**Product**

A window-cleaning robot: mains-fed, it moves by itself over one framed pane, wets the glass and wipes it.

**Who and why**

People in flats can't reach the outside of their windows safely. We sell household appliances under retailers' labels. We run our own tool shop and assembly line, so tooling money is available where it lowers the unit cost.

**Use**

- Upright framed glass, inside or outside, with a damp cloth
- Obeys an infrared remote from either side of the glass
- Cloth changed and water refilled by hand, without tools
- Carries at least 40 ml of water and sprays whichever way up it hangs

**Size and mass**

- On the glass: at most 300 x 150 mm
- Off the glass: at most 80 mm, including the lead where it leaves the body, to pass behind blinds
- At most 1.4 kg with the tank empty

**Power**

- Must take our existing adapter: 24 V, 4 A, with a screw-locked 5.5 x 2.1 mm plug
- 72 W at work

**Safety**

- If the mains fails, it stays on the glass for at least 8 minutes
- No single press of a button may let it drop
- A safety rope stops a fall of 1.5 m; design its attachment for 400 N

**Volume and cost**

- 50,000 a year
- Factory cost of €40 or less, without the adapter

# The design

**Hanging on by one cloth**

The hard case is upright glass with a wet cloth. At the brief's limit the robot weighs 1.4 kg plus about 50 g of water, so 14.2 N pulls it down the pane.

Magnets need a second half on the other side of the glass and a known pane thickness, so I use suction. A tracked body with one large cup could fill 300 x 150 mm and would grip harder than anything else here: 0.045 m² at 3 kPa is 135 N. But it needs belts and pulleys on top of two drives, and it only drags its cloth. Two round pads, each a leaky suction cup with its own drive, make the cloth both wheel and scrubber. At €40 that decides it.

The robot walks by turns. One pad grips, the body swings round it, and the other pad spins and scrubs. A spinning pad gives little hold against sliding, so the gripping pad must carry the whole weight. I assume a cloth friction of 0.6 on damp glass, which needs 14.2 / 0.6 = 24 N on one pad. The ring inside each pad presses the cloth from 48 to about 55 mm radius, so the suction acts on a circle of about 103 mm, or 0.0083 m². That asks for 2.85 kPa; I set 3 kPa, which gives 25 N a pad.

How large should the pads be? The length limit would allow two of 146 mm. Scrubbing torque grows with the cube of the diameter. At 129 mm it is 0.6 x 25 N x 51.5 mm = 0.77 N m; at 146 mm it would be 1.12 N m, more than the small motor below can give continuously. I take 129 mm pads on axes 136 mm apart, with 7 mm between them.

With the body level, its expected weight of 12.7 N on a 68 mm arm asks 0.87 N m at the pivot. The gripping pad, already loaded by the weight, has only about 0.4 N m of twist left. So near that pose the other pad has to spin in the sense whose reaction lifts the body, and takes 0.77 N m of the 0.87.

**A drive that lies down**

A 385 can motor is cheap and gives 8 mN m at 0.57 A. Its can and tail are 40.3 mm long. Stood upright on the deck at 30.5 mm, with 8 mm of gears and a 2.5 mm shell, it would reach 81 mm, over the limit. So it lies flat and drives a worm.

A single-start worm and a wheel of 52 teeth, then a pinion of 12 on a gear of 51, give 221 to 1. The efficiency is about 0.59, with a friction angle of 3 degrees in the worm. The wheel gets 0.008 x 221 x 0.59 = 1.04 N m continuously and 1.79 N m at the bridge's 0.92 A limit, at 59 rpm free. Scrubbing and the seal's drag together should take 0.8 to 1 N m, so the motor's heat at the upper figure has to be tested.

At the peak the last gear's teeth carry 1.79 / 0.0204 = 88 N, so the pinion and gear are sintered steel. The worm wheel's teeth carry only 28 N, about 25 MPa at the root against acetal's 65 or so at room temperature; their life when warm needs a running test. The same 28 N is the worm's thrust, and a 683 ball bearing takes it both ways. The output shaft runs in a 688 and a 686, 13.5 mm between centres. The weight acts at the glass, 30.5 mm below the lower one, and loads them with about 41 and 29 N; the peak tooth force adds up to about 50 N on each.

The gear case is die-cast in zinc. The lower bearing's seat and the lid's register are milled in one holding, so the two bearings line up. The lid is moulded in glass-filled nylon and centres itself on crush ribs. The worm wheel is moulded, then hobbed with 0.12 mm of backlash, because acetal grows as it warms. The worm is turned from brass.

I leave out encoders and edge sensors. A gyro measures the swing, and the motor current rises when the robot meets the frame.

**Air through the wheels**

Air comes in through the cloth and between the wheel's ribs, passes a 36 mm throat into a plenum that joins both wheels, and reaches one fan in the middle. A 58 mm impeller at 24,000 rpm has a tip speed of 73 m/s. With half of ρu² as pressure that is 3.2 kPa, only 7 % over my 3 kPa and before the cloths' leak. So the suction isn't shown yet: it must be measured on wet glass, and a shortfall needs a larger or faster impeller.

Each turning seal is a soft foam ring with a PTFE face, 5 mm thick and squeezed to 3.4 mm by a narrow land on the wheel. The fan housing is die-cast aluminium, and its motor's pilot hole is reamed, because the impeller's eye runs only 0.6 mm clear of the inlet lip. The exhaust cools motors and board and leaves by 17 slots on each long side. It is damp, so the boards must be varnished after soldering, with the sockets, the switch and the pressure sensor masked; the design doesn't specify that yet.

**Water with no up or down**

Gravity can't feed a nozzle on a robot that hangs any way up, and a pump costs money. A felt along the tank's rim feeds fibre wicks, which run through silicone tubes to a fibre rod behind a piezo mesh disc in each of two nozzles at the waist. The discs aim 10 degrees toward the glass. The tank and its base are ABS, welded, and shaped round the far gearbox. The filler is on the glass side, in a well that a gasket shuts off from the electrics.

**When the plug is pulled**

The fan takes 47 W. A lithium pack of 14.8 V and 650 mAh holds 9.6 Wh, so 12 minutes on paper. Diodes change over without a pause, and the fan is wound to keep its speed down to 13.2 V. A short press of the button stops only the wheels. As designed now, one long press stops the fan too, and could drop the robot. So the controller must be changed to stop the fan only when a second press follows a long one within three seconds, with the robot in the hand; otherwise the fan must run on. No key of the remote stops it.

The lead is a hollow polyester rope with the flex inside it. The rope is spliced round a glass-filled nylon bar, screwed to the chassis 14 mm between centres. Even as a simple beam, 400 N x 14 / 4 = 1,400 N mm on about 28 mm³ is 50 MPa. The flex has its own clamp and carries no fall.

**Mouldings, wires and assembly**

At 50,000 a year the shell, chassis, plenum cover and cleaning rings are moulded in ABS, with about 1 degree of draft. Slides form the shell's vents. The chassis is a tray into which nearly everything drops from above: plenum cover, blower, tank, nozzles, gearboxes, battery, board. The lead's rope and flex are fastened, the wires plugged in, and the shell is screwed on from below. Wheels and pads come last. No wire crosses a turning joint. The button's wires have slack, so the shell can be lifted before they are unplugged.

Each cleaning ring snaps on its wheel at any angle and peels off by hand.

**Against the brief**

- Size on the glass: met, 265 x 129 mm without the lead.
- Height: met, 63 mm for the body and about 70 mm over the lead's arch.
- Mass: met, 1.25 kg.
- Water: met, 48 ml in a 60 ml tank. Spraying in every position is to be tested; the wicks must lift water up to about 135 mm.
- Holding and climbing on damp upright glass: to be tested. It depends on 3 kPa of suction and a cloth friction of 0.6, which I specify for the pad. Finding the frame by motor current needs a trial too.
- Remote from both sides: met in layout, with a receiver toward the room and one toward the glass; range to be tested, above all through the glass, since the far pad covers about a third of that window.
- Cloth and refill without tools: met, but the far ring must come off to reach the filler.
- Adapter: plug met; current to be tested, since I expect 3.9 A with both drives at their limit, which leaves almost nothing of the 4 A.
- 72 W at work: to be tested. Fan 47, scrubbing motor 14 and atomisers 2 make 63 W, before the pivot motor's share and losses; I expect about 70.
- 8 minutes without mains: to be tested; I expect about ten.
- No drop at one press: missed as it stands, since one long press stops the fan. The second press described above must go into the controller before release, and the robot must be in the hand by then.
- 400 N at the rope, and the 1.5 m fall: to be tested; the bar works at 50 MPa or less, against about 100 for damp glass-filled nylon, and each screw's 200 N shears the chassis' ABS at about 4 MPa.
- 50,000 a year: met in the choice of processes, which are moulding, die casting and sintering for the main pieces.
- €40: not costed; the parts list must be priced before tooling. Brushed motors without encoders, wicks without a pump and one fan for both pads serve it.

Two more weaknesses are still open. The worm's lead angle is 4.8 degrees, more than the friction angle of 3 degrees, so it isn't self-locking; a stopped wheel relies on the bridge shorting its motor, which brakes it but may let it creep. If the measured creep is too much, the worm must grow from 7.2 to about 12 mm, for a lead angle under 3 degrees; that needs a wider gearbox and cuts the continuous torque to about 0.83 N m, so probably a stronger motor too. And the two drives and the two atomisers all use the same kind of two-pole plug, so only wire length and place keep them from being swapped; before release the atomisers need another kind of plug, and each pair needs marking and a check at the end of the line.

design.py (build123d, millimetres) builds the pieces and their assembly, and ends with product, the parts list, where each made piece names the folder of its shop programs. Its other words: bodies: what moves as one, the first standing still; joins: how the copies of a body hold; joints: a tree, each at 0 in the pose drawn; holds_by: the pair that keeps a setting, or hand, or load; couples: gears, screws, belts and cables; cables: drawn only; order: each copy with the way it comes from, and how far; show: about six seconds of the product at work; in_place: wound, tied or threaded where it sits; yearly: how many are made in a year; spec: the ratings, loads, sizes and flows of such a product; drives: what moves each axis; tools: tool points with their payload. Part 1 of 3:

FILE: design.py
"""Twin-disc window-cleaning robot. Z stands out of the glass; X runs from the cord end to the far end."""
import math

from build123d import *


# ---------------------------------------------------------------- outline
AXIS_X = 68  # each wheel axis, from the middle
LOBE_R = 59.5  # the body's round ends
WAIST = 50  # half the width at the middle
FLANK_R = (AXIS_X**2 + WAIST**2 - LOBE_R**2) / (2 * (LOBE_R - WAIST))  # hollow arc that touches both ends
DRAFT, CAST_DRAFT, SHUT_OFF = 1, 2.5, 3.5  # mouldings; cores of die castings; where a mould's halves shut on each other
WALL = 2.5
PLAY = 0.15  # between mouldings that nest

# ---------------------------------------------------------------- shell
SEAM_Z, STEP_Z, KNEE_Z, SHOULDER_Z, TOP_Z = 28, 37.3, 40.3, 58, 63
CEILING_Z = TOP_Z - WALL
LIP_IN, LIP_W, LIP_H = 1.5, 1.6, 2  # the chassis' lip inside the shell's foot
# rows: how far inside the outline, height, radius of that corner
SKIRT_ROWS = [(0, SEAM_Z, 0), (0.2, KNEE_Z, 0)]
SHELL_ROWS = [(1, SEAM_Z, 0), (1.2, KNEE_Z, 4), (7.3, SHOULDER_Z, 2.5), (14.5, TOP_Z, 6)]
ROOM_ROWS = [(1.3, SEAM_Z - 1, 0), (1.4, SEAM_Z + 2.3, 0), (3.3, SEAM_Z + 2.3, 0), (3.5, 40.8, 0), (8.9, 56.5, 2), (15.2, CEILING_Z, 4)]
DIP, DIP_FLAT, DIP_END = 3, 9, 25  # the step dips beside each nozzle
BROW_R, BROW_Z, BROW_Y = 7.7, 33, 48.3  # scallop over the nozzle
VENT_X, VENT_Z, VENT_PITCH, VENT_RISE, VENT_L, VENT_W = 35.4, 48.1, 5.5, 2.3, 3.9, 1.2
VENT_ROWS = [6, 5, 6]
INSET_X, INSET_L, INSET_W, INSET_DEEP = -71, 41, 21, 0.6
BUTTON_X, BUTTON_D = -80.6, 18
CORD_D, CORD_AT, CORD_SLOPE = 4.5, (-112.6, 0, 62.6), 35
SLEEVE_X, SLEEVE_L, SLEEVE_W, SLEEVE_FLANGE, SLEEVE_SLIT = -110.4, 11.6, 6.6, 1.4, 0.3
TOWER_R, TOWER_Z, TOWER_D, TOWER_BORE, TOWER_CAP = 48, 48, 9.6, 6.6, 2.2  # screw towers
TOWER_ANGLES = {1: (42, -126), -1: (137, 222)}  # about the far and the cord-end axis
WAIST_TOWER = (-15.8, 38.5)
BOSS_D, SMALL_BOSS_D = 6.4, 5.6
PILOT, SMALL_PILOT, CLEAR, SMALL_CLEAR = 2.3, 2.1, 3.2, 2.9  # for 2.9 and 2.6 thread-forming screws

# ---------------------------------------------------------------- chassis
BAND_Z, BELLY_Z, COLLAR_Z = 23.5, 21, 18.3
FLOOR_Z, LOW_Z = BAND_Z + WALL, BELLY_Z + WALL  # inside of the floor, and of its sunk middle
BAND_ROWS = [(0.9, BAND_Z, 0), (0.1, BAND_Z + 0.8, 0), (0, SEAM_Z, 0)]
BELLY_ROWS = [(1, BELLY_Z, 0), (0.4, BELLY_Z + 0.6, 0), (0.3, SEAM_Z - 1, 0)]
BELLY_FLAT, BELLY_END = 21, 33
COLLAR_R, COLLAR_TIP_R = 44, 42
SEAL_R, SEAL_W, SEAL_T, LAND_W = 40, 5, 5, 2.4  # turning seal, soft foam with a PTFE face; the wheel's narrow land squeezes it 32 %
THROAT_R = 18  # air from the wheel into the plenum
PLENUM_R, PLENUM_WALL = 19.5, 3
GASKET_T, GASKET_GAP = 1.5, 1  # foam, free and squeezed
COVER_Z, COVER_T, COVER_R, COVER_EAR_R = 28.5, 2, 36, 4.4  # plenum cover
DECK_Z = COVER_Z + COVER_T
RIB_T, FLOOR_RIBS = 1.5, {1: (-90, -60, -30, 30, 60, 90), -1: (205, 240, 270)}

# ---------------------------------------------------------------- drives; origin on the wheel axis, motor along X
DRIVE_TURN = 8  # of each gearbox about its wheel axis
SPUR_M, GEAR_TEETH, PINION_TEETH = 0.8, 51, 12
SHIFT, PINION_TOPPING = 0.25, 0.1  # the pinion's profile is shifted out and the gear's in, against undercut
WORM_M, WHEEL_TEETH, WORM_D = 0.6, 52, 7.2  # single start, right hand
PRESSURE_ANGLE, BACKLASH = 20, 0.06  # off the teeth of each spur wheel
WORM_BACKLASH = 0.12  # off the teeth of the acetal wheel, which grows as it warms
LEAD = math.pi * WORM_M
LEAD_ANGLE = math.degrees(math.atan(WORM_M / WORM_D))
RATIO = WHEEL_TEETH * GEAR_TEETH / PINION_TEETH
LAY_ANGLE = 45
LAY_R = SPUR_M * (GEAR_TEETH + PINION_TEETH) / 2
WORM_WHEEL_D = WORM_M * WHEEL_TEETH / math.cos(math.radians(LEAD_ANGLE))
CASE_Z, CASE_T, SPLIT_Z, DOME_Z = DECK_Z + GASKET_GAP, 2, 41.5, 52
GEAR_ROOM, WHEEL_ROOM = 21.4, 16.7
REGISTER_R, REGISTER_H = GEAR_ROOM + 0.2, 1.2  # centres the lid; cut in one holding with the lower bearing's seat
LID_CORNER = [(52.7, SPLIT_Z), (49.1, DOME_Z)]  # the lid's hollow leans as the shell does: radius, height
GEAR_Z, GEAR_W, GEAR_WEB = 34.2, 5.5, 4  # the teeth clear the lid's lip when suction takes up the end float
WORM_Z, WORM_WHEEL_W = 45, 5
PINION_Z, SPLINE_L = 34.1, 3.8  # the pinion's teeth go so far into the worm wheel
PIN_D, PIN_L, PIN_Z = 3, 20, 30.8
PIN_F7, PIN_SEAT = PIN_D - 0.01, PIN_D - 0.04  # the pin as ground, for bushes that close to H7 when pressed in; its reamed hole in the case
BUSH_D, BUSH_L = 5, 4  # ISO 2795, one in each end of the pinion
PINION_L = WORM_Z - WORM_WHEEL_W / 2 + SPLINE_L - PINION_Z
SHAFT_D, SHAFT_COLLAR, SHAFT_FLAT, SHAFT_FLAT_L, GEAR_FLAT, SHAFT_Z, SHAFT_TAP = 8, 10, 1, 11.5, 0.8, 14.5, 9
BEARING_OD, BEARING_W, BEARING_INNER, BEARING_Z = 16, 5, 10.6, (28, SPLIT_Z)  # bearing 688-2RS in the case
TOP_D, TOP_OD, TOP_INNER, END_FLOAT = 6, 13, 8.2, 0.2  # bearing 686-2RS in the lid, as wide
TIP_D, TIP_OD, TIP_W, TIP_INNER, TIP_X, CHEEK = 3, 7, 3, 4.3, 25.4, 1.3  # bearing 683-2Z takes the worm's thrust both ways, between two cheeks
K5 = 0.005  # a journal's oversize in its bearing
JOURNAL_D, WHEEL_END_D, JOURNAL_LEAD = SHAFT_D + K5, SHAFT_D - 0.03, 1  # the wheel's end slips through the lower bearing
BEARING_BOSS, BEARING_LIP = 20, 1.5
CRUSH_RIBS, CRUSH_RIB, CRUSH = 12, 1.2, 0.04  # in the lid's bearing seat and round its lip
DRIVE_GASKET = (BEARING_BOSS + 12, BEARING_BOSS + 1.5)  # outside and bore
MOUNT_R, MOUNT_ANGLES, MOUNT_TOP = 26.4, (-2, 136, 208), 49.6  # screws up through chassis, cover and case into the lid
LID_SCREW_AT, WEB_AT = (15, 47.6), (25.2, 1.8)
MOTOR_X, MOTOR_WALL, MOTOR_WALL_W, MOTOR_WALL_Z = 1, 2, 11, 48.5  # the motor's face, and the wall that it seats on
MOTOR_D, MOTOR_L, MOTOR_CAP, MOTOR_TAIL, CAN_GAP = 27.7, 37.8, 5.5, 2.5, 0.7  # can motor 385
MOTOR_TAB_R, MOTOR_TAB_H, MOTOR_TAB_L = 9.1, 1.8, 3.6  # its terminals are bent flat
MOTOR_SHAFT, MOTOR_SHAFT_L, MOTOR_BOSS, MOTOR_HOLES = 2.3, 12, 10, 16
WORM_GAP, WORM_NECK, WORM_NECK_D, WORM_L, WORM_BORE, WORM_BORE_L = 2.6, 9, 5.4, 19.5, 2.28, 10.5
WORM_SHOULDER, WORM_SHOULDER_D = TIP_X - MOTOR_X - WORM_GAP, 4.2

# ---------------------------------------------------------------- wheel, ring and pad
PAD_R, CLOTH, RIM_R, PILE = 64.5, 1.6, 8.5, 0.8  # CLOTH: as stretched; RIM_R: the round edge under the loops, which stand PILE high
LOOPS, COURSES, TOP_COURSES, LOOP_D = 104, 8, 3, 2.7  # loops in a row; rows round the edge and on top
PAD_H, RIM_X = 2 * RIM_R + PILE, PAD_R - PILE - RIM_R
TOP_PITCH = 3.2
WHEEL_R, WHEEL_Z, WHEEL_TOP, LAND_Z = 41, 6, 14.5, 17.6
HUB_D, HUB_Z, HUB_WEB, HUB_RECESS, HUB_MOUTH = 14, 25.5, 2.5, 10, 9
WASHER_T, LOCK_OD, LOCK_S, LOCK_B = 0.5, 6.2, 0.8, 1.3  # ISO 7089 and DIN 127 B washers, M3
WASHER_Z = SHAFT_Z - HUB_WEB - WASHER_T
WHEEL_RIBS, WHEEL_RIB_T, WHEEL_DISC_R, WHEEL_HOOP_R = 12, 2, 14, 24
RING_BORE_R, RING_WALL, RING_TOP, RING_TREAD_R, RING_RIBS = 33, 1.9, 16.5, 48, 24
ROOT_R, BAY_R, TAB_ROOT_R, WHEEL_LEAD = 1, 1.2, 0.7, 0.8  # inside corners of wheel and ring: along ribs, across them, at the tabs; the wheel's edge clears them
SNAP, SNAP_TABS, TAB_W, TAB_T, TAB_SLIT = 0.5, 8, 5.5, 1.4, 1.5
DOGS, DOG_R, DOG_T, DOG_FLANK, DOG_H, RIB_ROOF = 4, 36, 2.6, 1.8, 8, 1  # pointed, so that the ring finds its place from any angle
HEM_R = WHEEL_R + PLAY + RING_WALL + PLAY
ELASTIC_D = 1.6  # sewn to the hem

# ---------------------------------------------------------------- fan
IMPELLER_R, BLADES, BLADE_T, BLADE_ROOT_R, BLADE_SWEEP = 29, 7, 1.5, 13, 60
SHROUD_Z, SHROUD_T, BLADE_H, DISC_T, EYE_D, EYE_GAP = 31.6, 0.8, 5.2, 1.7, 23.6, 0.6
STUD_D, STUD_HEAD, STUD_HEAD_H = 2, 2.7, 0.7  # staked through the shroud
SEAT_Z = SHROUD_Z + SHROUD_T + BLADE_H + DISC_T
IMPELLER_HUB, INLET_D, GATE_FLAT = 3, 20, 0.2
HUB_BORE, HUB_FLAT, HUB_CORNER, SPOT_D, SPOT_DEEP = 5.01, 0.4, 1, 14, 0.3  # bore and spot face, milled in one holding
FAN_D, FAN_H, FAN_BASE_D, FAN_BASE_H, FAN_STUD, FAN_STUD_L, FAN_FLAT, FAN_PCD = 34, 18, 29, 3.5, 5, 10, 0.5, 19  # outrunner
FAN_TOP = SEAT_Z + FAN_H
VOLUTE_Z, VOLUTE_T, VOLUTE_R, VOLUTE_OFFSET = SEAT_Z + 1, 2, 35, 4
TONGUE_ANGLE, VOLUTE_SWEEP = 60, (75, -51)
FAN_BOSSES = [(34.3, 75), (39.3, -47)]  # radius and angle; each has a twin opposite
FOOT_SEAT, FOOT_DEEP, FOOT_FLOAT = 6.5, 0.6, 0.8  # the cover's seats for those bosses: one round, its twin a slot, the other two wide
FAN_TOWER_D, FAN_PILOT, FAN_LEAD_ANGLE = 36.8, 8, 0
TAP_X, TAP_TUBE_D, TAP_TUBE_BORE, TAP_L, TAP_SQUEEZE = -39.6, 6, 4, 11, 0.5  # pressure tap; its tube presses on the board round the sensor

# ---------------------------------------------------------------- water
TANK_Z, TANK_T, TANK_R, TANK_ANGLES = 27.5, 1.5, 24.5, (-109, 24)  # about the far axis
TANK_EDGE = [(55.7, TANK_Z + TANK_T), (55.5, 40.7), (49.7, 56.3), (44, 60)]  # radius, height
TANK_ROUND, TANK_KNEE_R = 2.3, 4  # outside, of its corners and of the bends in that edge; the inside has one wall less
TANK_NOTCH, TANK_NOTCH_R = (26, 18), 11.5  # round the gearbox
OUTLETS, OUTLET_Z = (31, 38), 32.4
TUBE_D, TUBE_BORE, TUBE_BEND, TUBE_GRIP, TUBE_SEAT_L, TUBE_SEAT_D = 3.5, 2.5, 10.5, 0.2, 4.5, 5.5  # silicone tube, and the sockets that it is pushed into
TUBE_GUIDES = (0, 30)  # pegs keep the far tube to the volute, clear of the motor: angles about the volute's middle
CORE_D, CORE_IN, ROD_D = 2.4, 1, 4.8  # a fibre wick runs through each tube, from the felt to a rod that presses on the disc
TANK_EARS, TANK_PILOT_L = [(48.5, -114), (50, 29)], 7
TANK_POST = (49, -64)  # a third screw, in a blind post beside the well, draws the tank down on the filler gasket
FILL_AT, FILL_X, FILL_D, FILL_L = (48.4, -37), -2.5, 6.6, 4  # the well's middle; the filler, along the well
WELL_L, WELL_W, WELL_BAND, WELL_GASKET_T, WELL_SHELF = 31.6, 8.2, 2.2, 2, 6.5  # a gasket shuts the well off from the inside
PLUG_L, PLUG_W, PLUG_T, PLUG_SQUEEZE, AIR_HOLE = 10, 7.8, 3.5, 0.35, 0.4
TONGUE_L, TONGUE_T, STRAP_L, STRAP_W, STRAP_T, STRAP_PEG = 13, 1.5, 10, 3.6, 1.2, 2.4  # the plug's pull tongue and its tether
WICK_T, WICK_END, WICK_BACK, WICK_ROUND = 6, (28, 52), 3.4, 2  # it ends before both outlets, inside the tongue of the weld
WICK_EDGE = [(52, 18), (52, 38), (43, 44), (43, 60), (43, 75), (52, 82), (52, 105), (52, 127),
             (43, 127), (43, 105), (42, 88), (35, 78), (35, 60), (35, 42), (42, 30), (42, 22), (29, 24)]  # radius, and angle from that wall
NOZZLE_Z, NOZZLE_D, NOZZLE_Y, CAP_L, CAP_FACE, CAP_BORE = 31, 14, 52.2, 7.2, 1.2, 11.6
SPRAY_RING, SPRAY_STROKE = 6.4, 0.8
MOUTH_D, MOUTH_FLARE, SPRAY_TILT = 3.6, 25, 10  # the mist's way out, inside the ring, and its aim toward the glass
DISC_D, DISC_THICK, SEAT_T, SEAT_SQUEEZE, SEAT_BORE = 10, 0.6, 4, 0.6, 6  # atomiser
SEAT_KEY_AT, SEAT_KEY_D = (0, -4.4), 1.3  # a pin of the cap turns the seat the right way up
FLANGE_L, FLANGE_W, FLANGE_T, DOME_D, DOME_L, INLET_BACK, INLET_X = 19, 13.6, 1.5, 8, 5.2, 2.2, 3.5  # nozzle body
FLANGE_Y = NOZZLE_Y - CAP_L
INLET_Y = FLANGE_Y - FLANGE_T - INLET_BACK

# ---------------------------------------------------------------- electrics
BOARD_Z, BOARD_T, BOARD_X, BOARD_Y, BOARD_HOLE_R = 44.6, 1.6, 43, 37, 20.8
BOARD_TOP, BOARD_HOLE = BOARD_Z + BOARD_T, 2.7
CHARGER_X, CHARGER_Y = -57.5, 11  # the board's tongue at the cord end
XH = dict(pitch=2.5, ends=4.9, deep=5.75, high=7, mated=9.8, drill=1)  # JST XH
PH = dict(pitch=2, ends=3.9, deep=4.5, high=6, mated=8, drill=0.75)  # JST PH
SOCKETS = {  # series, poles, middle of the row, turn
    "supply": (XH, 4, (-38.5, 9), 90), "battery": (XH, 5, (-34.6, 23.8), 90), "fan": (XH, 3, (32, 0), 90),
    "drive A": (PH, 2, (-14.5, -25), 180), "drive B": (PH, 2, (14.5, 25), 0),
    "near atomiser": (PH, 2, (-1, -33), 0), "far atomiser": (PH, 2, (-1, 33), 0),
    "sounder": (PH, 3, (-19, 28), 90),  # its third pole is empty, and keeps it from being swapped with a two-pole plug
    "button": (PH, 5, (-36, -11.5), 0), "receiver": (PH, 4, (17.4, -32.4), 0),
}
SENSOR_W, SENSOR_H = 2, 0.8  # LPS22HB
KEY_Z, KEY_T, KEY_L, KEY_W, KEY_X = 53.3, 1.2, 50, 24, -70  # button board
KEY_SCREWS = [(-91.5, 8), (-48.6, -7)]
KEY_WIRES = (-47.5, 4)
LOOP_X, LOOP_Y, LOOP_Z = -85, 20.5, 50.4  # slack in those wires, so that the shell lifts 100 before they are unplugged
SWITCH_W, SWITCH_BODY, SWITCH_H, SWITCH_KNOB, STROKE = 6, 3.5, 5, 3.5, 0.3  # tactile switch
BUTTON_PLAY = 0.4  # at each end of the stroke, for the scatter of bosses and switch
BUTTON_FLANGE_Z = CEILING_Z - BUTTON_PLAY - 1.2
EYE_AT, EYE_L, EYE_W, EYE_PEGS, EYE_PEG_D = (9, -31.5), 16, 9, [(-9.6, 2.5), (9.6, 2.5)], 1.8  # receiver window
EYE_Z, EYE_T, EYE_BOARD, EYE_WIRES = 26.5, 1, (24, 12), (6, -4.3)  # receiver board
BATTERY, BATTERY_Y, BATTERY_PAD, BATTERY_PAD_SIZE = (54, 20, 23.5), 34.5, 1, (48, 18)
SOUNDER_AT, SOUNDER_D, SOUNDER_H = (-32, 40.8), 12, 8.5
ROPE_D, FLEX_D = 4, 3.4  # the lead is a hollow rope with a flex inside
ANCHOR_X, ANCHOR_Z, ANCHOR_W, ANCHOR_SPAN, ANCHOR_EYE, WEB_T = -107.5, 36, 4, 14, 8, 2.2  # the bar that the rope goes round
SPLICE_Z, PARTING = 11, 3  # the throat of the rope's eye, over that bar's middle; how far inside the shell rope and flex part
CLAMP_AT, CLAMP_Z, CLAMP_SPAN, CLAMP_W, CLAMP_T, CLAMP_BITE = (-101, 16.5), 35, 13, 7, 4, 0.5  # holds the flex only
FLEX_Z = CLAMP_Z - FLEX_D / 2 + CLAMP_BITE
CONNECTOR_AT, CONNECTOR_D, CONNECTOR_L, BRANCH_L, BRANCH_ANGLE = (-194, 22), 13, 38, 20, 30
HOOK_AT = (-228, -4)  # snap hook DIN 5299 C
SNAP_HOOK_L = 60  # length over all
SNAP_HOOK_WIRE = 6  # wire diameter
SNAP_HOOK_WIDE = 30  # width of the wide end
SNAP_HOOK_EYE = 9  # inner width of the narrow end
SNAP_HOOK_LOW = 9.9  # height of the gate's rivet
SNAP_HOOK_TIP = 33.0  # height of the hook's end, where the gate closes


def polar(radius, angle, x=0):
    return x + radius * math.cos(math.radians(angle)), radius * math.sin(math.radians(angle))


def slope(height, angle=DRAFT):
    return abs(height) * math.tan(math.radians(angle))


LAY = polar(LAY_R, LAY_ANGLE)
WORM_Y = LAY[1] + (WORM_WHEEL_D + WORM_D) / 2
WHEEL_PLACES = [Location((-AXIS_X, 0, 0), (0, 0, 180 + DRIVE_TURN)), Location((AXIS_X, 0, 0), (0, 0, DRIVE_TURN))]
MOUNTS = [polar(MOUNT_R, a) for a in MOUNT_ANGLES]
DRIVE_SCREWS = [tuple((place * Pos(*p)).position)[:2] for place in WHEEL_PLACES for p in MOUNTS]
TOWERS = [polar(TOWER_R, a, side * AXIS_X) for side, angles in TOWER_ANGLES.items() for a in angles] + [(WAIST_TOWER[0], s * WAIST_TOWER[1]) for s in (-1, 1)]
FAN_SCREWS = [polar(r, a + turn) for turn in (0, 180) for r, a in FAN_BOSSES]
FAN_HOLES = [polar(FAN_PCD / 2, FAN_LEAD_ANGLE + 60 + 120 * k) for k in range(3)]
TANK_SCREWS = [polar(r, a, AXIS_X) for r, a in (*TANK_EARS, TANK_POST)]
CLAMP_SCREWS = [(CLAMP_AT[0] + s * CLAMP_SPAN / 2, CLAMP_AT[1]) for s in (-1, 1)]
ANCHOR_SCREWS = [(ANCHOR_X, s * ANCHOR_SPAN / 2) for s in (-1, 1)]
AXES = [(-AXIS_X, 0), (AXIS_X, 0)]
VOLUTE_AT, HUG_R = polar(-VOLUTE_OFFSET, TONGUE_ANGLE), VOLUTE_R + VOLUTE_T + TUBE_D / 2 - 0.1  # the far tube runs round it
BRANCH_PLACE = Pos(0, 8) * Rot(Z=BRANCH_ANGLE) * Rot(X=-90)  # in the connector; Z along the rope
DISC_PLACE = Pos(Z=-SEAT_T / 2) * Rot(X=SPRAY_TILT) * Pos(Z=DISC_THICK / 2)  # in its seat
FILL_PLACE = Location((*polar(*FILL_AT), 0), (0, 0, FILL_AT[1] + 90))
CORD_PLACE = Location(CORD_AT, (0, CORD_SLOPE - 90, 0))  # Z points out along the cord
NOZZLE_PLACES = [Location((0, -NOZZLE_Y, NOZZLE_Z), (90, 0, 0)), Location((0, NOZZLE_Y, NOZZLE_Z), (-90, 0, 0))]  # Z along the spray


# ================================================================ features
def peg(d, z0, z1, draft=DRAFT, mode=Mode.ADD):
    """A round boss or hole, d across at z0, that narrows toward z1."""
    ends = (d / 2, d / 2 - slope(z1 - z0, draft))[:: 1 if z1 > z0 else -1]
    with Locations((0, 0, (z0 + z1) / 2)):
        return Cone(*ends, abs(z1 - z0), mode=mode) if draft else Cylinder(d / 2, abs(z1 - z0), mode=mode)


def bore(d, z0, z1, draft=0, lead=0):
    """A hole from its mouth at z0, with a lead-in chamfer."""
    peg(d, z0, z1, draft, Mode.SUBTRACT)
    if lead:
        peg(d + 2 * lead, z0, z0 + math.copysign(1.2 * lead, z1 - z0), 45, Mode.SUBTRACT)


def rib(length, width, z0, z1, draft=DRAFT, mode=Mode.ADD):
    """A drafted block, length x width at z0."""
    with BuildPart(mode=Mode.PRIVATE) as block:
        with BuildSketch(Plane.XY.offset(z0)):
            Rectangle(length, width)
        with BuildSketch(Plane.XY.offset(z1)):
            Rectangle(length - 2 * slope(z1 - z0, draft), width - 2 * slope(z1 - z0, draft))
        loft(ruled=True)
    add(block.part, mode=mode)


def oval(length, width, z0, z1, draft=DRAFT, mode=Mode.ADD):
    """A drafted block with round ends, length x width at z0."""
    with BuildPart(mode=Mode.PRIVATE) as block:
        with BuildSketch(Plane((0, 0, z0), (1, 0, 0), (0, 0, z1 - z0))):
            SlotOverall(length, width)
        extrude(amount=abs(z1 - z0), taper=draft)
    add(block.part, mode=mode)


def web(start, end, z0, z1):
    """A rib from one boss to another."""
    run = Vector(end) - Vector(start)
    with Locations(Location(Vector(start) + run / 2, math.degrees(math.atan2(run.Y, run.X)))):
        rib(run.length, WEB_T, z0, z1)


def section(points, plane=Plane.XZ):
    """A profile in that plane; a third number rounds that corner."""
    with BuildSketch(plane) as profile:
        Polygon(*[p[:2] for p in points], align=None)
        for x, z, *radius in points:
            if any(radius):
                fillet(profile.vertices().sort_by_distance((x, z, 0))[0], radius[0])
    return profile.sketch


def turned(points, arc=360, start=0):
    """That profile revolved about Z."""
    with BuildPart() as solid:
        revolve(section(points).rotate(Axis.Z, start).faces(), Axis.Z, arc)
    return solid.part


def lobe(rows, side):
    """One round end of the body, as far as the flanks."""
    reach = math.degrees(math.atan2(WAIST + FLANK_R, AXIS_X))
    with BuildPart() as end:
        with Locations((side * AXIS_X, 0)):
            add(turned([(0, rows[0][1]), *[(LOBE_R - o, z, r) for o, z, r in rows], (0, rows[-1][1])], 360 - 2 * reach, reach + 90 + side * 90))
    return end.part


def peanut(rows):
    """The body's waisted outline, carried through rows of (inset, height, corner radius)."""
    z0, z1 = rows[0][1], rows[-1][1]
    centre = WAIST + FLANK_R
    with BuildPart() as middle:
        with BuildSketch(Plane.XY.offset(z0)):
            Polygon((-AXIS_X, 0), (0, -centre), (AXIS_X, 0), (0, centre), align=None)
        extrude(amount=z1 - z0)
        flank = [(FLANK_R + o, z, r) for o, z, r in rows]
        crown = [(centre + 1, z1), (centre + 1, z1 + 1), (0, z1 + 1)]
        for side in (-1, 1):
            with Locations((0, side * centre)):
                add(turned([(0, z0), *flank, *crown], 60, -side * 90 - 30), mode=Mode.SUBTRACT)
    with BuildPart() as body:
        add(middle.part)
        for side in (-1, 1):
            add(lobe(rows, side))
    return body.part


def across(points):
    """An XZ profile run through the whole width."""
    with BuildPart() as prism:
        extrude(section(points).faces(), amount=PAD_R, both=True)
    return prism.part


def radial(half):
    """A YZ profile, given by its +Y half, run out along X from the axis."""
    with BuildPart() as prism:
        extrude(section([*half, *[(-y, *rest) for y, *rest in half[::-1] if y]], Plane.YZ).faces(), PAD_R, dir=(1, 0, 0))
    return prism.part


def involute(module, teeth, pitch_d=None, backlash=BACKLASH, shift=0, topping=0):
    """Outline of a gear, with a tooth on +X."""
    r = (pitch_d or module * teeth) / 2
    base, tip, root = r * math.cos(math.radians(PRESSURE_ANGLE)), r + (1 + shift) * module - topping, r - (1.25 - shift) * module
    roll = lambda radius: math.degrees(math.tan(a := math.acos(min(1, base / radius))) - a)
    half = lambda radius: 90 / teeth + math.degrees((slope(module, PRESSURE_ANGLE) * shift - backlash / 2) / r) + roll(r) - roll(radius)
    foot = base if base > root + 0.1 else root
    with BuildSketch() as outline:
        with BuildLine():
            for k in range(teeth):
                a = 360 * k / teeth
                for side in (-1, 1):
                    ThreePointArc(*[polar(radius, a + side * half(radius)) for radius in (foot, (foot + tip) / 2, tip)])
                    if foot > root:
                        Line(polar(root, a + side * half(foot)), polar(foot, a + side * half(foot)))
                ThreePointArc(polar(tip, a - half(tip)), polar(tip, a), polar(tip, a + half(tip)))
                ThreePointArc(polar(root, a + half(foot)), polar(root, a + 180 / teeth), polar(root, a + 360 / teeth - half(foot)))
        make_face()
    return outline.sketch


def flatted(d, flat, z0, z1, both=False, draft=0):
    """A round plug with a flat on +Y, or one on each side; with draft it widens toward z1."""
    with BuildPart() as plug:
        peg(d, z0, z1, -draft)
        with Locations(*[(0, s * (d - flat)) for s in ((1, -1) if both else (1,))]):
            rib(d, d, z0, z1, draft, Mode.SUBTRACT)
    return plug.part


# ================================================================ shell and what it carries
def vent_pins(side):
    """The slots of one side and the scallop over its nozzle, as the mould's slide forms them."""
    with BuildPart() as pins:
        with BuildSketch(Plane((0, side * (LOBE_R + 1), 0), (1, 0, 0), (0, -side, 0))):
            for row, count in enumerate(VENT_ROWS):
                with Locations((VENT_X, side * (VENT_Z + (row - 1) * VENT_RISE))), GridLocations(VENT_PITCH, 0, count, 1):
                    SlotOverall(VENT_L, VENT_W)
        extrude(amount=LOBE_R + 1 - (WAIST - 9))
        with Locations(Location((0, 0, BROW_Z), (-90 * side, 0, 0))):
            peg(2 * BROW_R + 1, LOBE_R + 1, BROW_Y, 2.5)
    return pins.part


def nozzle_slot(side, up):
    """Round seat for a nozzle cap, open toward the seam."""
    with BuildPart() as slot:
        with BuildSketch(Plane.XZ.offset(-side * (FLANGE_Y + PLAY))):
            r = NOZZLE_D / 2 + PLAY
            with Locations((0, NOZZLE_Z)):
                Circle(r)
                Polygon((-r, 0), (r, 0), (r + slope(r, 3), up * r), (-r - slope(r, 3), up * r), align=None)
        extrude(amount=CAP_L, dir=(0, side, 0))
    return slot.part


def lamp_outline(play):
    """The dark end of the inset, which curves round the button."""
    with BuildSketch() as outline:
        with Locations((INSET_X, 0)):
            SlotOverall(INSET_L - 3 + 2 * play, BUTTON_D + 2 * play)
        with Locations((BUTTON_X, 0)):
            Circle(BUTTON_D / 2 + 1.6 - play, mode=Mode.SUBTRACT)
            with Locations((BUTTON_D / 2 - 1.5 - play, 0)):
                Rectangle(2 * BUTTON_D, 2 * BUTTON_D, align=(Align.MAX, Align.CENTER), mode=Mode.SUBTRACT)
    return outline.sketch


def make_top_shell():
    with BuildPart() as skirt:
        add(peanut(SKIRT_ROWS))
        with BuildSketch(Plane.XZ):
            with BuildLine():
                bend = ((DIP_FLAT + DIP_END) / 2, STEP_Z - DIP / 2)
                TangentArc((DIP_FLAT, STEP_Z - DIP), bend, tangent=(1, 0))
                TangentArc((DIP_END, STEP_Z), bend, tangent=(-1, 0))
                Polyline((DIP_END, STEP_Z), (2 * AXIS_X, STEP_Z), (2 * AXIS_X, TOP_Z), (0, TOP_Z))
                Line((0, STEP_Z - DIP), (DIP_FLAT, STEP_Z - DIP))
                mirror(about=Plane.YZ)
            make_face()
        extrude(amount=PAD_R, both=True, mode=Mode.SUBTRACT)
        ledge = [edge for face in skirt.faces() if face.normal_at().Z > 0.9 for edge in face.edges()]
        chamfer([edge for edge in ledge if ledge.count(edge) == 1], 0.9)
    with BuildPart() as room:
        add(peanut(ROOM_ROWS))
        with Locations(*TOWERS):
            peg(BOSS_D + 0.2, TOP_Z, TOWER_Z, mode=Mode.SUBTRACT)
        with Locations(*KEY_SCREWS):
            peg(SMALL_BOSS_D, TOP_Z, KEY_Z + KEY_T, mode=Mode.SUBTRACT)
    with BuildPart() as shell:
        add(peanut(SHELL_ROWS))
        add(skirt.part)
        add(room.part, mode=Mode.SUBTRACT)
        with Locations(*TOWERS):
            bore(PILOT + 0.1, TOWER_Z, TOWER_Z + 10.5, 0.6, lead=0.4)
        with Locations(*KEY_SCREWS):
            bore(SMALL_PILOT, KEY_Z + KEY_T, CEILING_Z + 0.5, lead=0.3)
        for side in (-1, 1):
            add(vent_pins(side), mode=Mode.SUBTRACT)
            add(nozzle_slot(side, -1), mode=Mode.SUBTRACT)
        with Locations((INSET_X, 0)):
            oval(INSET_L, INSET_W, TOP_Z, TOP_Z - INSET_DEEP, 20, Mode.SUBTRACT)
        with Locations((BUTTON_X, 0)):
            bore(BUTTON_D + 0.5, TOP_Z, CEILING_Z)
        extrude((Pos(Z=CEILING_Z) * lamp_outline(0.1)).faces(), WALL, mode=Mode.SUBTRACT)
        with Locations((SLEEVE_X, 0)):
            oval(SLEEVE_L, SLEEVE_W, SHOULDER_Z - 2, TOP_Z, 0, Mode.SUBTRACT)
    return shell.part


def make_button():
    top, board = TOP_Z + 0.1, KEY_Z + KEY_T
    r, flange, mouth = BUTTON_D / 2, BUTTON_FLANGE_Z, board + SWITCH_H - 1
    with BuildPart() as button:
        add(turned([(0, top), (r - 0.1, top - 0.2, 0.5), (r, CEILING_Z - BUTTON_PLAY), (r + 1.2, CEILING_Z - BUTTON_PLAY), (r + 1.2, flange), (r - 1.5, flange), (r - 1.6, top - 1.8), (0, top - 1.8)]))
        peg(SWITCH_KNOB + 2.5, top - 1.8, mouth)  # socket for the switch's knob
        bore(SWITCH_KNOB + 0.3, mouth, board + SWITCH_H)
        with PolarLocations(SWITCH_KNOB / 2 + 0.35, 6):  # crush ribs, 0.1 into the knob
            peg(0.9, board + SWITCH_H, mouth + 0.3, 0)
            peg(0.9, mouth + 0.3, mouth, 35)
        bore(SWITCH_KNOB - 1.4, board + SWITCH_H, top - 1.8)
        with PolarLocations(r - 0.2, 3, 60):
            peg(2, flange, board + STROKE + BUTTON_PLAY)  # legs keep a push at the rim from tipping it
    return button.part


def make_lamp_window():
    with BuildPart() as window:
        with BuildSketch(Plane.XY.offset(CEILING_Z)):  # flange
            with Locations((INSET_X, 0)):
                SlotOverall(INSET_L - 1, INSET_W + 1.5)
            with Locations((BUTTON_X, 0)):
                Circle(BUTTON_D / 2 + 1.6, mode=Mode.SUBTRACT)
                with Locations((BUTTON_D / 2 - 3, 0)):
                    Rectangle(2 * BUTTON_D, 2 * BUTTON_D, align=(Align.MAX, Align.CENTER), mode=Mode.SUBTRACT)
        extrude(amount=-1.2)
        extrude((Pos(Z=CEILING_Z) * lamp_outline(0)).faces(), WALL - INSET_DEEP)
        with Locations((INSET_X + 9, 0)), GridLocations(0, BUTTON_D + 1.6, 1, 2):
            peg(2, CEILING_Z - 1.2, KEY_Z + KEY_T)  # legs stand on the button board
    return window.part


def make_cord_sleeve():
    foot = CEILING_Z - SLEEVE_FLANGE
    with BuildPart() as flange:  # under the ceiling
        with Locations((SLEEVE_X + 3, 0)):
            oval(SLEEVE_L - 2, SLEEVE_W + 2.4, foot, CEILING_Z, 0)
        add(lobe(ROOM_ROWS, -1), mode=Mode.INTERSECT)
    with BuildPart() as sleeve:
        with Locations((SLEEVE_X, 0)):
            oval(SLEEVE_L + 0.1, SLEEVE_W + 0.1, foot, TOP_Z, 0)
        add(lobe(SHELL_ROWS, -1), mode=Mode.INTERSECT)
        add(flange.part)
        with Locations(CORD_PLACE):
            bore(CORD_D, SLEEVE_L, -SLEEVE_L - 2)
        with Locations((SLEEVE_X - SLEEVE_L / 2, 0)):  # slit under the cord, so that it folds round the finished lead
            rib(SLEEVE_L, SLEEVE_SLIT, foot - 1, CORD_AT[2], 0, Mode.SUBTRACT)
    return sleeve.part


# ================================================================ chassis and plenum
def chassis_room():
    """The tray's hollow: shallow at the rim, sunk over the wheels and across the waist."""
    inside = LIP_IN + LIP_W
    with BuildPart() as waist:
        add(peanut([(inside + 0.1, LOW_Z, 0), (inside - 0.05, SEAM_Z + LIP_H + 1, 0)]))
        add(across([(-BELLY_FLAT, LOW_Z), (BELLY_FLAT, LOW_Z), (BELLY_END - 2, FLOOR_Z), (2 * AXIS_X, FLOOR_Z), (2 * AXIS_X, KNEE_Z), (-2 * AXIS_X, KNEE_Z), (-2 * AXIS_X, FLOOR_Z), (2 - BELLY_END, FLOOR_Z)]), mode=Mode.INTERSECT)
        with Locations(*AXES):
            peg(2 * (COLLAR_R - 2), FLOOR_Z, LOW_Z, 30)
    return waist.part


def make_chassis():
    anchor_foot = ANCHOR_Z - ANCHOR_EYE / 2
    with BuildPart() as belly:
        add(peanut(BELLY_ROWS))
        add(across([(-BELLY_FLAT, BELLY_Z, 20), (BELLY_FLAT, BELLY_Z, 20), (BELLY_END, BAND_Z + 0.3), (BELLY_END, SEAM_Z), (-BELLY_END, SEAM_Z), (-BELLY_END, BAND_Z + 0.3)]), mode=Mode.INTERSECT)
    with BuildPart() as chassis:
        add(peanut(BAND_ROWS))
        add(peanut([(LIP_IN, SEAM_Z, 0), (LIP_IN + 0.05, SEAM_Z + LIP_H - 0.4, 0), (LIP_IN + 0.45, SEAM_Z + LIP_H, 0)]))
        add(belly.part)
        with Locations(*AXES):  # collars, grooved for the seal
            add(turned([(0, BAND_Z), (COLLAR_R, BAND_Z), (COLLAR_R - 0.2, BELLY_Z - 0.6, 2), (COLLAR_TIP_R, COLLAR_Z), (SEAL_R + 0.2, COLLAR_Z), (SEAL_R + 0.1, BELLY_Z),
                        (SEAL_R - SEAL_W - 0.1, BELLY_Z), (SEAL_R - SEAL_W - 0.2, COLLAR_Z), (SEAL_R - SEAL_W - 1.6, COLLAR_Z), (SEAL_R - SEAL_W - 1.7, BELLY_Z), (0, BELLY_Z)]))
        add(chassis_room(), mode=Mode.SUBTRACT)
        with BuildPart():  # plenum wall
            oval(2 * (AXIS_X + PLENUM_R + PLENUM_WALL), 2 * (PLENUM_R + PLENUM_WALL), LOW_Z, COVER_Z - GASKET_GAP)
            oval(2 * (AXIS_X + PLENUM_R), 2 * PLENUM_R, COVER_Z - GASKET_GAP, LOW_Z, mode=Mode.SUBTRACT)
        with Locations(*DRIVE_SCREWS):
            peg(BOSS_D + 0.6, LOW_Z, COVER_Z)
        for x, y in DRIVE_SCREWS:
            if abs(y) > PLENUM_R / 2:
                with Locations((x, math.copysign(PLENUM_R - 0.5, y))):
                    rib(4, 3, LOW_Z, COVER_Z - GASKET_GAP)
        with Locations(*FAN_SCREWS):
            peg(TOWER_D - 0.8, LOW_Z - 1, COVER_Z)
        with Locations(*TOWERS):
            peg(TOWER_D, LOW_Z, TOWER_Z)
        with Locations((Vector(TOWERS[-2]) + Vector(FAN_SCREWS[2])) / 2):  # ties two bosses that stand close
            peg(4, LOW_Z, COVER_Z - 0.5)
        for side, angles in FLOOR_RIBS.items():
            for angle in angles:
                with Locations((side * AXIS_X, 0)), PolarLocations((PLENUM_R + COLLAR_R) / 2, 1, angle):
                    rib(COLLAR_R - PLENUM_R - 4, RIB_T, LOW_Z, FLOOR_Z)
        with Locations(*TANK_SCREWS):
            peg(TOWER_D - 1, FLOOR_Z, TANK_Z)
        with Locations((AXIS_X, 0)):
            add(turned([(45, FLOOR_Z), (45 + RIB_T, FLOOR_Z), (45 + RIB_T, TANK_Z), (45, TANK_Z)], 36, TANK_POST[1] - 36))  # the tank rests on it
        with Locations(CLAMP_AT):  # saddle for the flex
            rib(CLAMP_SPAN, WEB_T + 0.4, LOW_Z, CLAMP_Z - 0.3)
            rib(FLEX_D + 0.4, 2 * WEB_T, CLAMP_Z, FLEX_Z - FLEX_D / 2, mode=Mode.SUBTRACT)
        with Locations(*ANCHOR_SCREWS):
            peg(ANCHOR_EYE, LOW_Z, anchor_foot)
        web(*ANCHOR_SCREWS, LOW_Z, FLOOR_Z + 1.5)  # webs lead a fall's jerk into the two nearest towers
        for start, end in ((TOWERS[3], ANCHOR_SCREWS[0]), (ANCHOR_SCREWS[1], CLAMP_SCREWS[0]), (CLAMP_SCREWS[0], TOWERS[2])):
            web(start, end, LOW_Z, anchor_foot - 1)
        with Locations(*CLAMP_SCREWS):
            peg(SMALL_BOSS_D + 0.4, LOW_Z, CLAMP_Z)
        with Locations((-AXIS_X, BATTERY_Y)):  # battery pocket
            with GridLocations(14, 0, 3, 1):
                rib(RIB_T + 0.3, BATTERY[1] - 4, LOW_Z, FLOOR_Z)
            with GridLocations(BATTERY[0] + RIB_T + 1.3, 0, 2, 1):
                rib(RIB_T + 0.3, 12, LOW_Z, FLOOR_Z + 8)
            with Locations((0, (BATTERY[1] + RIB_T + 1.3) / 2)):
                rib(30, RIB_T + 0.3, LOW_Z, FLOOR_Z + 8)
        with Locations(SOUNDER_AT):
            peg(SOUNDER_D + 3, LOW_Z, FLOOR_Z + 3)
            bore(SOUNDER_D + 0.1, FLOOR_Z + 3, FLOOR_Z, lead=0.4)
            bore(4, BELLY_Z, FLOOR_Z, DRAFT)  # the sound leaves toward the glass
        for side in (-1, 1):  # nozzle cradles
            with Locations((0, side * (FLANGE_Y - FLANGE_T - PLAY - 0.8))), GridLocations(FLANGE_L - 4, 0, 2, 1):
                rib(4, 1.6, LOW_Z, SEAM_Z)
            with Locations((0, side * (FLANGE_Y + PLAY + 1.2))), GridLocations(FLANGE_L - 1, 0, 2, 1):
                rib(3, 2.4, LOW_Z, SEAM_Z)
            add(nozzle_slot(side, 1), mode=Mode.SUBTRACT)
        with Locations(*AXES):
            bore(2 * THROAT_R, LOW_Z, BELLY_Z)
        with Locations(*DRIVE_SCREWS):
            bore(CLEAR, BELLY_Z, COVER_Z)
        with Locations(*FAN_SCREWS):
            bore(TOWER_BORE - 0.8, BELLY_Z, COVER_Z - TOWER_CAP, DRAFT)
            bore(SMALL_CLEAR, BELLY_Z, COVER_Z)
        with Locations(*TOWERS):
            bore(TOWER_BORE, BELLY_Z, TOWER_Z - TOWER_CAP, DRAFT)
            bore(CLEAR, BAND_Z, TOWER_Z)
        with Locations(*TANK_SCREWS):
            bore(TOWER_BORE - 1, BAND_Z, TANK_Z - 1.8)
            bore(SMALL_CLEAR, BAND_Z, TANK_Z)
        with Locations(*CLAMP_SCREWS):
            bore(SMALL_PILOT + 0.05, CLAMP_Z, FLOOR_Z - 0.8, 0.6, lead=0.3)
        with Locations(*ANCHOR_SCREWS):
            bore(PILOT + 0.1, anchor_foot, LOW_Z - 0.3, 0.6, lead=0.4)
        with Locations(EYE_AT):
            oval(EYE_L + 0.2, EYE_W + 0.2, LOW_Z, BELLY_Z, 0, Mode.SUBTRACT)
        with Locations(Pos(AXIS_X, 0) * FILL_PLACE):
            with Locations((WELL_SHELF / 2, 0)):
                oval(WELL_L - WELL_SHELF, WELL_W, FLOOR_Z, BAND_Z, 0, Mode.SUBTRACT)  # a finger gets under the plug's tongue
            with Locations((FILL_X - STRAP_L, 0)):
                peg(STRAP_PEG, FLOOR_Z, TANK_Z - 0.1)
    return chassis.part


def eye_pegs():
    return [(EYE_AT[0] + x, EYE_AT[1] + y) for x, y in EYE_PEGS]


def tube_guides():
    return [Vector(VOLUTE_AT) + Vector(polar(HUG_R + TUBE_D / 2 + 1.1, angle)) for angle in TUBE_GUIDES]


def make_plenum_cover():
    with BuildPart() as cover:
        with BuildSketch(Plane.XY.offset(COVER_Z)):
            SlotCenterToCenter(2 * AXIS_X, 2 * (PLENUM_R + PLENUM_WALL))
            Circle(COVER_R)
            with Locations(*FAN_SCREWS, *DRIVE_SCREWS):
                Circle(COVER_EAR_R)
            with Locations(*eye_pegs()):
                Circle(3)
            with Locations(*TOWERS[-2:]):
                Circle(TOWER_D / 2 + 0.2, mode=Mode.SUBTRACT)
        extrude(amount=COVER_T)
        peg(EYE_D - 2 * EYE_GAP, DECK_Z, SHROUD_Z + SHROUD_T, 0)  # inlet lip, close inside the impeller's eye
        bore(INLET_D, COVER_Z, SHROUD_Z + SHROUD_T, lead=1)
        track = math.hypot(*blade_line()[1])  # groove under the impeller's staked heads
        add(turned([(track - 2.8, DECK_Z), (track - 2.3, DECK_Z - 0.5), (track + 2.3, DECK_Z - 0.5), (track + 2.8, DECK_Z)]), mode=Mode.SUBTRACT)
        for side in (-1, 1):  # lips that pilot in the plenum's ends
            with Locations((side * AXIS_X, 0)):
                r = PLENUM_R - PLAY
                add(turned([(r - RIB_T, COVER_Z), (r, COVER_Z), (r, COVER_Z - 1.8), (r - 0.5, COVER_Z - 2.3), (r - RIB_T, COVER_Z - 2.3)], 180, -side * 90))
        with Locations(*eye_pegs()):  # hold the receiver board down
            peg(4, COVER_Z, EYE_Z + EYE_T, 0)
            bore(EYE_PEG_D + 0.4, EYE_Z + EYE_T, COVER_Z + 0.6)
        with Locations((TAP_X, 0)):
            peg(TAP_TUBE_BORE + 0.4, DECK_Z, DECK_Z + TAP_L)
            bore(1.6, DECK_Z + TAP_L, COVER_Z, 0.6)
        with Locations(*tube_guides()):
            peg(2, DECK_Z, DECK_Z + TUBE_D)
        with Locations(*AXES):
            bore(BEARING_BOSS + 0.3, DECK_Z, COVER_Z, lead=0.4)
        with Locations(*DRIVE_SCREWS):
            bore(CLEAR, DECK_Z, COVER_Z)
        with Locations(*FAN_SCREWS):
            bore(SMALL_CLEAR, DECK_Z, COVER_Z)
        with Locations(FAN_SCREWS[1]):  # locates the fan housing
            bore(FOOT_SEAT, DECK_Z, DECK_Z - FOOT_DEEP)
        with Locations(Location(FAN_SCREWS[3], FAN_BOSSES[1][1])):  # clocks it, and is long toward the first
            oval(FOOT_SEAT + FOOT_FLOAT, FOOT_SEAT, DECK_Z, DECK_Z - FOOT_DEEP, 0, Mode.SUBTRACT)
        with Locations(*FAN_SCREWS[::2]):  # only bear it
            bore(FOOT_SEAT + FOOT_FLOAT, DECK_Z, DECK_Z - FOOT_DEEP)
    return cover.part


def oval_gasket(length, width, band, thick):
    """length, width: of its opening."""
    with BuildPart() as gasket:
        with BuildSketch():
            SlotOverall(length + 2 * band, width + 2 * band)
            SlotOverall(length, width, mode=Mode.SUBTRACT)
        extrude(amount=thick)
    return gasket.part


def make_plenum_gasket():
    return oval_gasket(2 * (AXIS_X + PLENUM_R), 2 * PLENUM_R, PLENUM_WALL, GASKET_T)


def make_filler_gasket():
    return oval_gasket(WELL_L, WELL_W, WELL_BAND, WELL_GASKET_T)


def flat_ring(outer, inner, thick):
    with BuildPart() as ring:
        with BuildSketch():
            Circle(outer / 2)
            Circle(inner / 2, mode=Mode.SUBTRACT)
        extrude(amount=thick)
    return ring.part


def make_drive_gasket():
    return flat_ring(*DRIVE_GASKET, GASKET_T)


def make_wheel_seal():
    return flat_ring(2 * SEAL_R, 2 * (SEAL_R - SEAL_W), SEAL_T)

def make_battery_pad():
    with BuildPart() as pad:
        with BuildSketch():
            RectangleRounded(*BATTERY_PAD_SIZE, 2)
        extrude(amount=BATTERY_PAD)
    return pad.part


def make_cord_clamp():
    with BuildPart() as clamp:
        oval(CLAMP_SPAN + CLAMP_W, CLAMP_W, CLAMP_T, 0)
        fillet(clamp.edges().group_by(Axis.Z)[0], 0.8)  # the cord bends over this edge
        with GridLocations(CLAMP_SPAN, 0, 2, 1):
            bore(SMALL_CLEAR, CLAMP_T, 0)
    return clamp.part


def make_rope_anchor():
    """A bar along Y, round where the rope lies, with an eye for a screw at each end."""
    half = ANCHOR_EYE / 2
    with BuildPart() as anchor:
        with BuildSketch(Plane.XZ) as bar:
            Polygon(*[(s * (ANCHOR_W / 2 - slope(z)), z) for s in (1, -1) for z in (s * (0.2 - half), 0, s * (half - 0.2))], align=None)
            fillet([corner for corner in bar.vertices() if abs(corner.Y) > 1], ANCHOR_W / 2 - 0.2)
        extrude(amount=ANCHOR_SPAN / 2, both=True)
        with GridLocations(0, ANCHOR_SPAN, 1, 2):
            for end in (-half, half):
                peg(ANCHOR_EYE, 0, end)
            bore(CLEAR, half, -half)
    return anchor.part


def make_receiver_window():
    with BuildPart() as window:
        oval(EYE_L, EYE_W, LOW_Z, BELLY_Z, 0)
        with BuildSketch(Plane.XY.offset(LOW_Z)):
            RectangleRounded(*EYE_BOARD, 2)
        extrude(amount=1.2)
        oval(EYE_L - 2.6, EYE_W - 2.6, LOW_Z + 1.2, BELLY_Z + 1.2, mode=Mode.SUBTRACT)
        with Locations(*EYE_PEGS):
            peg(3.2, LOW_Z + 1.2, EYE_Z, 0)
            peg(EYE_PEG_D, EYE_Z, COVER_Z, 0)
    return window.part


# ================================================================ gearbox
def worm_bay(grow, z0, z1):
    """The straight end of the gearbox, round the worm, its bearing and the heads of the motor's screws."""
    side, head, far = 4.9 + grow, MOTOR_WALL_W + PLAY + grow, TIP_X + TIP_W + CHEEK + PLAY + grow
    back = MOTOR_X if grow else MOTOR_X + MOTOR_WALL + slope(WORM_Z - SPLIT_Z, 0.7)
    with BuildPart() as bay:
        with BuildSketch(Plane.XY.offset(z0)) as plan:
            Polygon((back, LAY[1]), (far, LAY[1]), (far, WORM_Y + side), (10.5 + grow / 2, WORM_Y + side), (6.5 + grow / 2, WORM_Y + head), (back, WORM_Y + head), align=None)
            fillet(plan.vertices().sort_by_distance((far, WORM_Y + side, 0))[0], 1.5 + grow)
        extrude(amount=abs(z1 - z0), dir=(0, 0, math.copysign(1, z1 - z0)), taper=DRAFT)
        if z1 > z0:
            add(turned([(0, SPLIT_Z), *[(r + grow, z) for r, z in LID_CORNER], (0, DOME_Z)]), mode=Mode.INTERSECT)
    return bay.part


def cradle(d, x0, x1, up=1):
    """A half-round seat on the worm's axis, open toward the other half of the gearbox."""
    with BuildPart() as seat:
        with BuildSketch(Plane.YZ.offset(x0)):
            with Locations((WORM_Y, WORM_Z)):
                Circle(d / 2)
                Polygon((-d / 2, 0), (d / 2, 0), (d / 2 + slope(4, 3), 4 * up), (-d / 2 - slope(4, 3), 4 * up), align=None)
        extrude(amount=x1 - x0)
    return seat.part


def motor_slot():
    return cradle(MOTOR_BOSS + 0.04, MOTOR_X, MOTOR_X + MOTOR_WALL + 0.3)


def motor_holes():
    """The two holes of the motor wall, as the mould's slide forms them."""
    with BuildPart() as pins:
        with BuildSketch(Plane.YZ.offset(MOTOR_X)):
            with Locations((WORM_Y, WORM_Z)), GridLocations(MOTOR_HOLES, 0, 2, 1):
                Circle(2.7 / 2)
        extrude(amount=MOTOR_WALL + 0.3)
    return pins.part


def make_gear_case(stock=0):
    """stock: what the casting leaves in the bearing's seat, the register and the pin's hole."""
    floor, low, cheek = CASE_Z + CASE_T, BEARING_Z[0], TIP_X - CHEEK
    with BuildPart() as hollow:
        add(worm_bay(0, SPLIT_Z, floor))
        with Locations((cheek + 5, LAY[1])):
            rib(10, 4 * LAY_R, SPLIT_Z, CASE_Z, -DRAFT, Mode.SUBTRACT)
    with BuildPart() as pedestal:  # for the worm's bearing; it stands up into the lid
        with Locations((TIP_X + TIP_W / 2, WORM_Y - 0.3)):
            rib(TIP_W + 2 * CHEEK, TIP_OD + 3, SPLIT_Z, WORM_Z)
        fillet(pedestal.edges().filter_by(lambda edge: SPLIT_Z + 1 < edge.center().Z < WORM_Z - 1).sort_by_distance((LOBE_R, LOBE_R, 0))[0], 1.4)
    with BuildPart() as case:
        peg(2 * (GEAR_ROOM + CASE_T), SPLIT_Z, CASE_Z)
        with Locations(LAY):
            peg(2 * (WHEEL_ROOM + CASE_T), SPLIT_Z, CASE_Z)
            peg(PIN_D + 3.4, CASE_Z, PIN_Z)
        with BuildSketch(Plane.XY.offset(SPLIT_Z)):  # room for the motor's can
            with Locations((MOTOR_X, WORM_Y)):
                RectangleRounded(10, MOTOR_D, 0.8, align=(Align.MAX, Align.CENTER))
        extrude(amount=SPLIT_Z - CASE_Z, dir=(0, 0, -1), taper=-DRAFT, mode=Mode.SUBTRACT)
        add(worm_bay(CASE_T, SPLIT_Z, CASE_Z))
        add(pedestal.part)
        with Locations(*MOUNTS):
            peg(BOSS_D + 0.4, SPLIT_Z, DECK_Z)
        with Locations(WEB_AT):
            peg(BOSS_D, SPLIT_Z, CASE_Z)
        with Locations((0, 1 - GEAR_ROOM - CASE_T)):  # flat for the gate
            rib(6, 2, SPLIT_Z, CASE_Z + CASE_T)
        with Locations(LID_SCREW_AT):
            peg(BOSS_D, SPLIT_Z, CASE_Z)
        for angle in MOUNT_ANGLES:  # webs from the bosses to the wall
            with PolarLocations(GEAR_ROOM + CASE_T + 0.5, 1, angle):
                rib(3, 5, SPLIT_Z, CASE_Z)
        with Locations((LID_SCREW_AT[0], LID_SCREW_AT[1] - 3)):
            rib(3.4, 3, SPLIT_Z, CASE_Z)
        peg(BEARING_BOSS, CASE_Z, low - BEARING_LIP)
        fillet(case.edges(Select.LAST).filter_by_position(Axis.Z, CASE_Z, CASE_Z).filter_by(GeomType.CIRCLE).sort_by(SortBy.LENGTH)[-1], 0.5)
        bore(2 * GEAR_ROOM, SPLIT_Z, floor, DRAFT)
        add(hollow.part, mode=Mode.SUBTRACT)
        with Locations(LAY):
            bore(2 * (WHEEL_ROOM + slope(WORM_Z - SPLIT_Z)), WORM_Z, floor, DRAFT)
            fillet(case.edges().filter_by_position(Axis.Z, floor, floor).filter_by(lambda edge: edge.center().Y > -GEAR_ROOM - 0.5), 0.5)
            peg(PIN_D + 4, floor, PINION_Z - 0.1)  # thrust face
            if not stock:
                bore(PIN_SEAT, PINION_Z - 0.1, PIN_Z, lead=0.3)
        add(cradle(TIP_OD, TIP_X - 0.02, TIP_X + TIP_W + 0.02), mode=Mode.SUBTRACT)
        add(cradle(TIP_OD - 1.4, cheek - 0.5, TIP_X + TIP_W + CHEEK + 0.1), mode=Mode.SUBTRACT)  # the cheeks touch the outer ring only
        with Locations(Location((TIP_X + TIP_W / 2 + 1, WORM_Y + 0.6), 90)):  # cored from below
            oval(8, 3.6, CASE_Z, SPLIT_Z - 2, CAST_DRAFT, Mode.SUBTRACT)
        fillet(case.edges().filter_by_position(Axis.Z, SPLIT_Z - 2, SPLIT_Z - 2), 0.5)
        with BuildPart():  # motor wall: square where the motor seats, drafted elsewhere
            with Locations((MOTOR_X, WORM_Y)):
                rib(2 * (MOTOR_WALL + slope(WORM_Z - SPLIT_Z, 0.7)), 2 * MOTOR_WALL_W, SPLIT_Z, MOTOR_WALL_Z, 0.7)
            split(bisect_by=Plane.YZ.offset(MOTOR_X))
        add([motor_slot(), motor_holes()], mode=Mode.SUBTRACT)
        bore(BEARING_OD - 2 * stock, floor, low + stock, CAST_DRAFT if stock else 0, lead=0.4 + stock)
        bore(BEARING_OD - 3, floor, low - BEARING_LIP)
        if not stock:
            bore(2 * REGISTER_R, SPLIT_Z, SPLIT_Z - REGISTER_H)
        with Locations(*MOUNTS):
            bore(CLEAR + 0.6, SPLIT_Z, DECK_Z, 1.7)
        with Locations(LID_SCREW_AT):
            bore(SMALL_PILOT + 0.2, SPLIT_Z, floor + 0.5, DRAFT, lead=0.3)
    return case.part


def lid_gap():
    """Where the motor wall and the motor's boss close the lid's dome. Its edges lean, since the mould shuts off along them."""
    top, half, back = MOTOR_WALL_Z + PLAY, MOTOR_WALL_W + 0.05, MOTOR_X - 1
    with BuildPart() as gap:
        with BuildSketch(Plane.XY.offset(top)):
            with Locations((back, WORM_Y)):
                Rectangle(MOTOR_WALL + 1.3, 2 * half, align=(Align.MIN, Align.CENTER))
        extrude(amount=top - SPLIT_Z, dir=(0, 0, -1), taper=-SHUT_OFF)
        add(cradle(MOTOR_BOSS + 2 * PLAY, back, MOTOR_X + MOTOR_WALL + 0.4, -1))
    return gap.part


def make_gear_lid():
    plate, roof, high = SPLIT_Z + CASE_T, DOME_Z - CASE_T, BEARING_Z[1] + BEARING_W + END_FLOAT
    with BuildPart() as can_room:  # the lid comes down past the motor's can
        with BuildSketch(Plane.XY.offset(SPLIT_Z)):
            with Locations((MOTOR_X + 0.2, WORM_Y)):
                RectangleRounded(10, MOTOR_D + 2 * CAN_GAP, 1.2, align=(Align.MAX, Align.CENTER))
        extrude(amount=DOME_Z - SPLIT_Z, taper=-0.7)
    with BuildPart() as hollow:
        add(worm_bay(0, SPLIT_Z, roof))
        with Locations((TIP_X + 5, WORM_Y)):  # leaves the saddle that holds the worm's bearing down
            rib(10, 3 * TIP_OD, WORM_Z + 1, roof, -DRAFT, Mode.SUBTRACT)
        add(cradle(TIP_OD - CRUSH, TIP_X - 1, TIP_X + TIP_W + 0.9, -1))
    with BuildPart() as lid:
        peg(2 * (GEAR_ROOM + CASE_T), SPLIT_Z, plate)
        add(worm_bay(CASE_T, SPLIT_Z, DOME_Z))
        with Locations(LAY):
            peg(2 * (WHEEL_ROOM + CASE_T), SPLIT_Z, DOME_Z)
        add(can_room.part, mode=Mode.SUBTRACT)
        peg(TOP_OD + 5, plate, high + CASE_T + 0.3)
        with Locations(*MOUNTS):
            peg(BOSS_D + 0.4, SPLIT_Z, MOUNT_TOP)
        with Locations(WEB_AT):
            peg(BOSS_D, SPLIT_Z, high + 2)
        with Locations(LID_SCREW_AT):
            peg(BOSS_D, SPLIT_Z, plate)
        for angle in MOUNT_ANGLES:
            with PolarLocations(GEAR_ROOM + CASE_T + 0.5, 1, angle):
                rib(3, 5, SPLIT_Z, plate)
        with Locations((LID_SCREW_AT[0], LID_SCREW_AT[1] - 3)):
            rib(3.4, 3, SPLIT_Z, plate)
        r, tip = REGISTER_R - PLAY, SPLIT_Z - REGISTER_H + 0.2  # the lip, centred in the register by crush ribs
        add(turned([(r - RIB_T, SPLIT_Z), (r, SPLIT_Z), (r, tip + 0.3), (r - 0.3, tip), (r - RIB_T, tip)], 260, LAY_ANGLE + 50))
        with PolarLocations(REGISTER_R - CRUSH_RIB / 2 + CRUSH, 7, LAY_ANGLE + 60, 240, endpoint=True):
            peg(CRUSH_RIB, SPLIT_Z, tip + 0.35, 0)
            peg(CRUSH_RIB, tip + 0.35, tip + 0.05, 45)
        add(hollow.part, mode=Mode.SUBTRACT)
        with Locations(LAY):
            bore(2 * WHEEL_ROOM, SPLIT_Z, roof, DRAFT)
            face = WORM_Z + WORM_WHEEL_W / 2 + 0.3
            peg(PIN_D + 4, roof, face)  # thrust face
            bore(PIN_D + 0.05, face, PIN_Z + PIN_L + 0.2, lead=0.3)
        add(lid_gap(), mode=Mode.SUBTRACT)
        bore(TOP_OD + 0.5, SPLIT_Z, high, DRAFT, lead=0.4)
        with PolarLocations(TOP_OD / 2 + CRUSH_RIB / 2 - CRUSH, CRUSH_RIBS):  # crush ribs take up the moulding's scatter
            peg(CRUSH_RIB, high, SPLIT_Z + 1, 0)
            peg(CRUSH_RIB, SPLIT_Z + 1, SPLIT_Z + 0.4, 35)
        bore(TOP_OD - 2.4, high, high + 0.5)
        with Locations(*MOUNTS):
            bore(PILOT, SPLIT_Z, MOUNT_TOP, lead=0.4)
        with Locations(LID_SCREW_AT):
            bore(SMALL_CLEAR, SPLIT_Z, plate)
    return lid.part
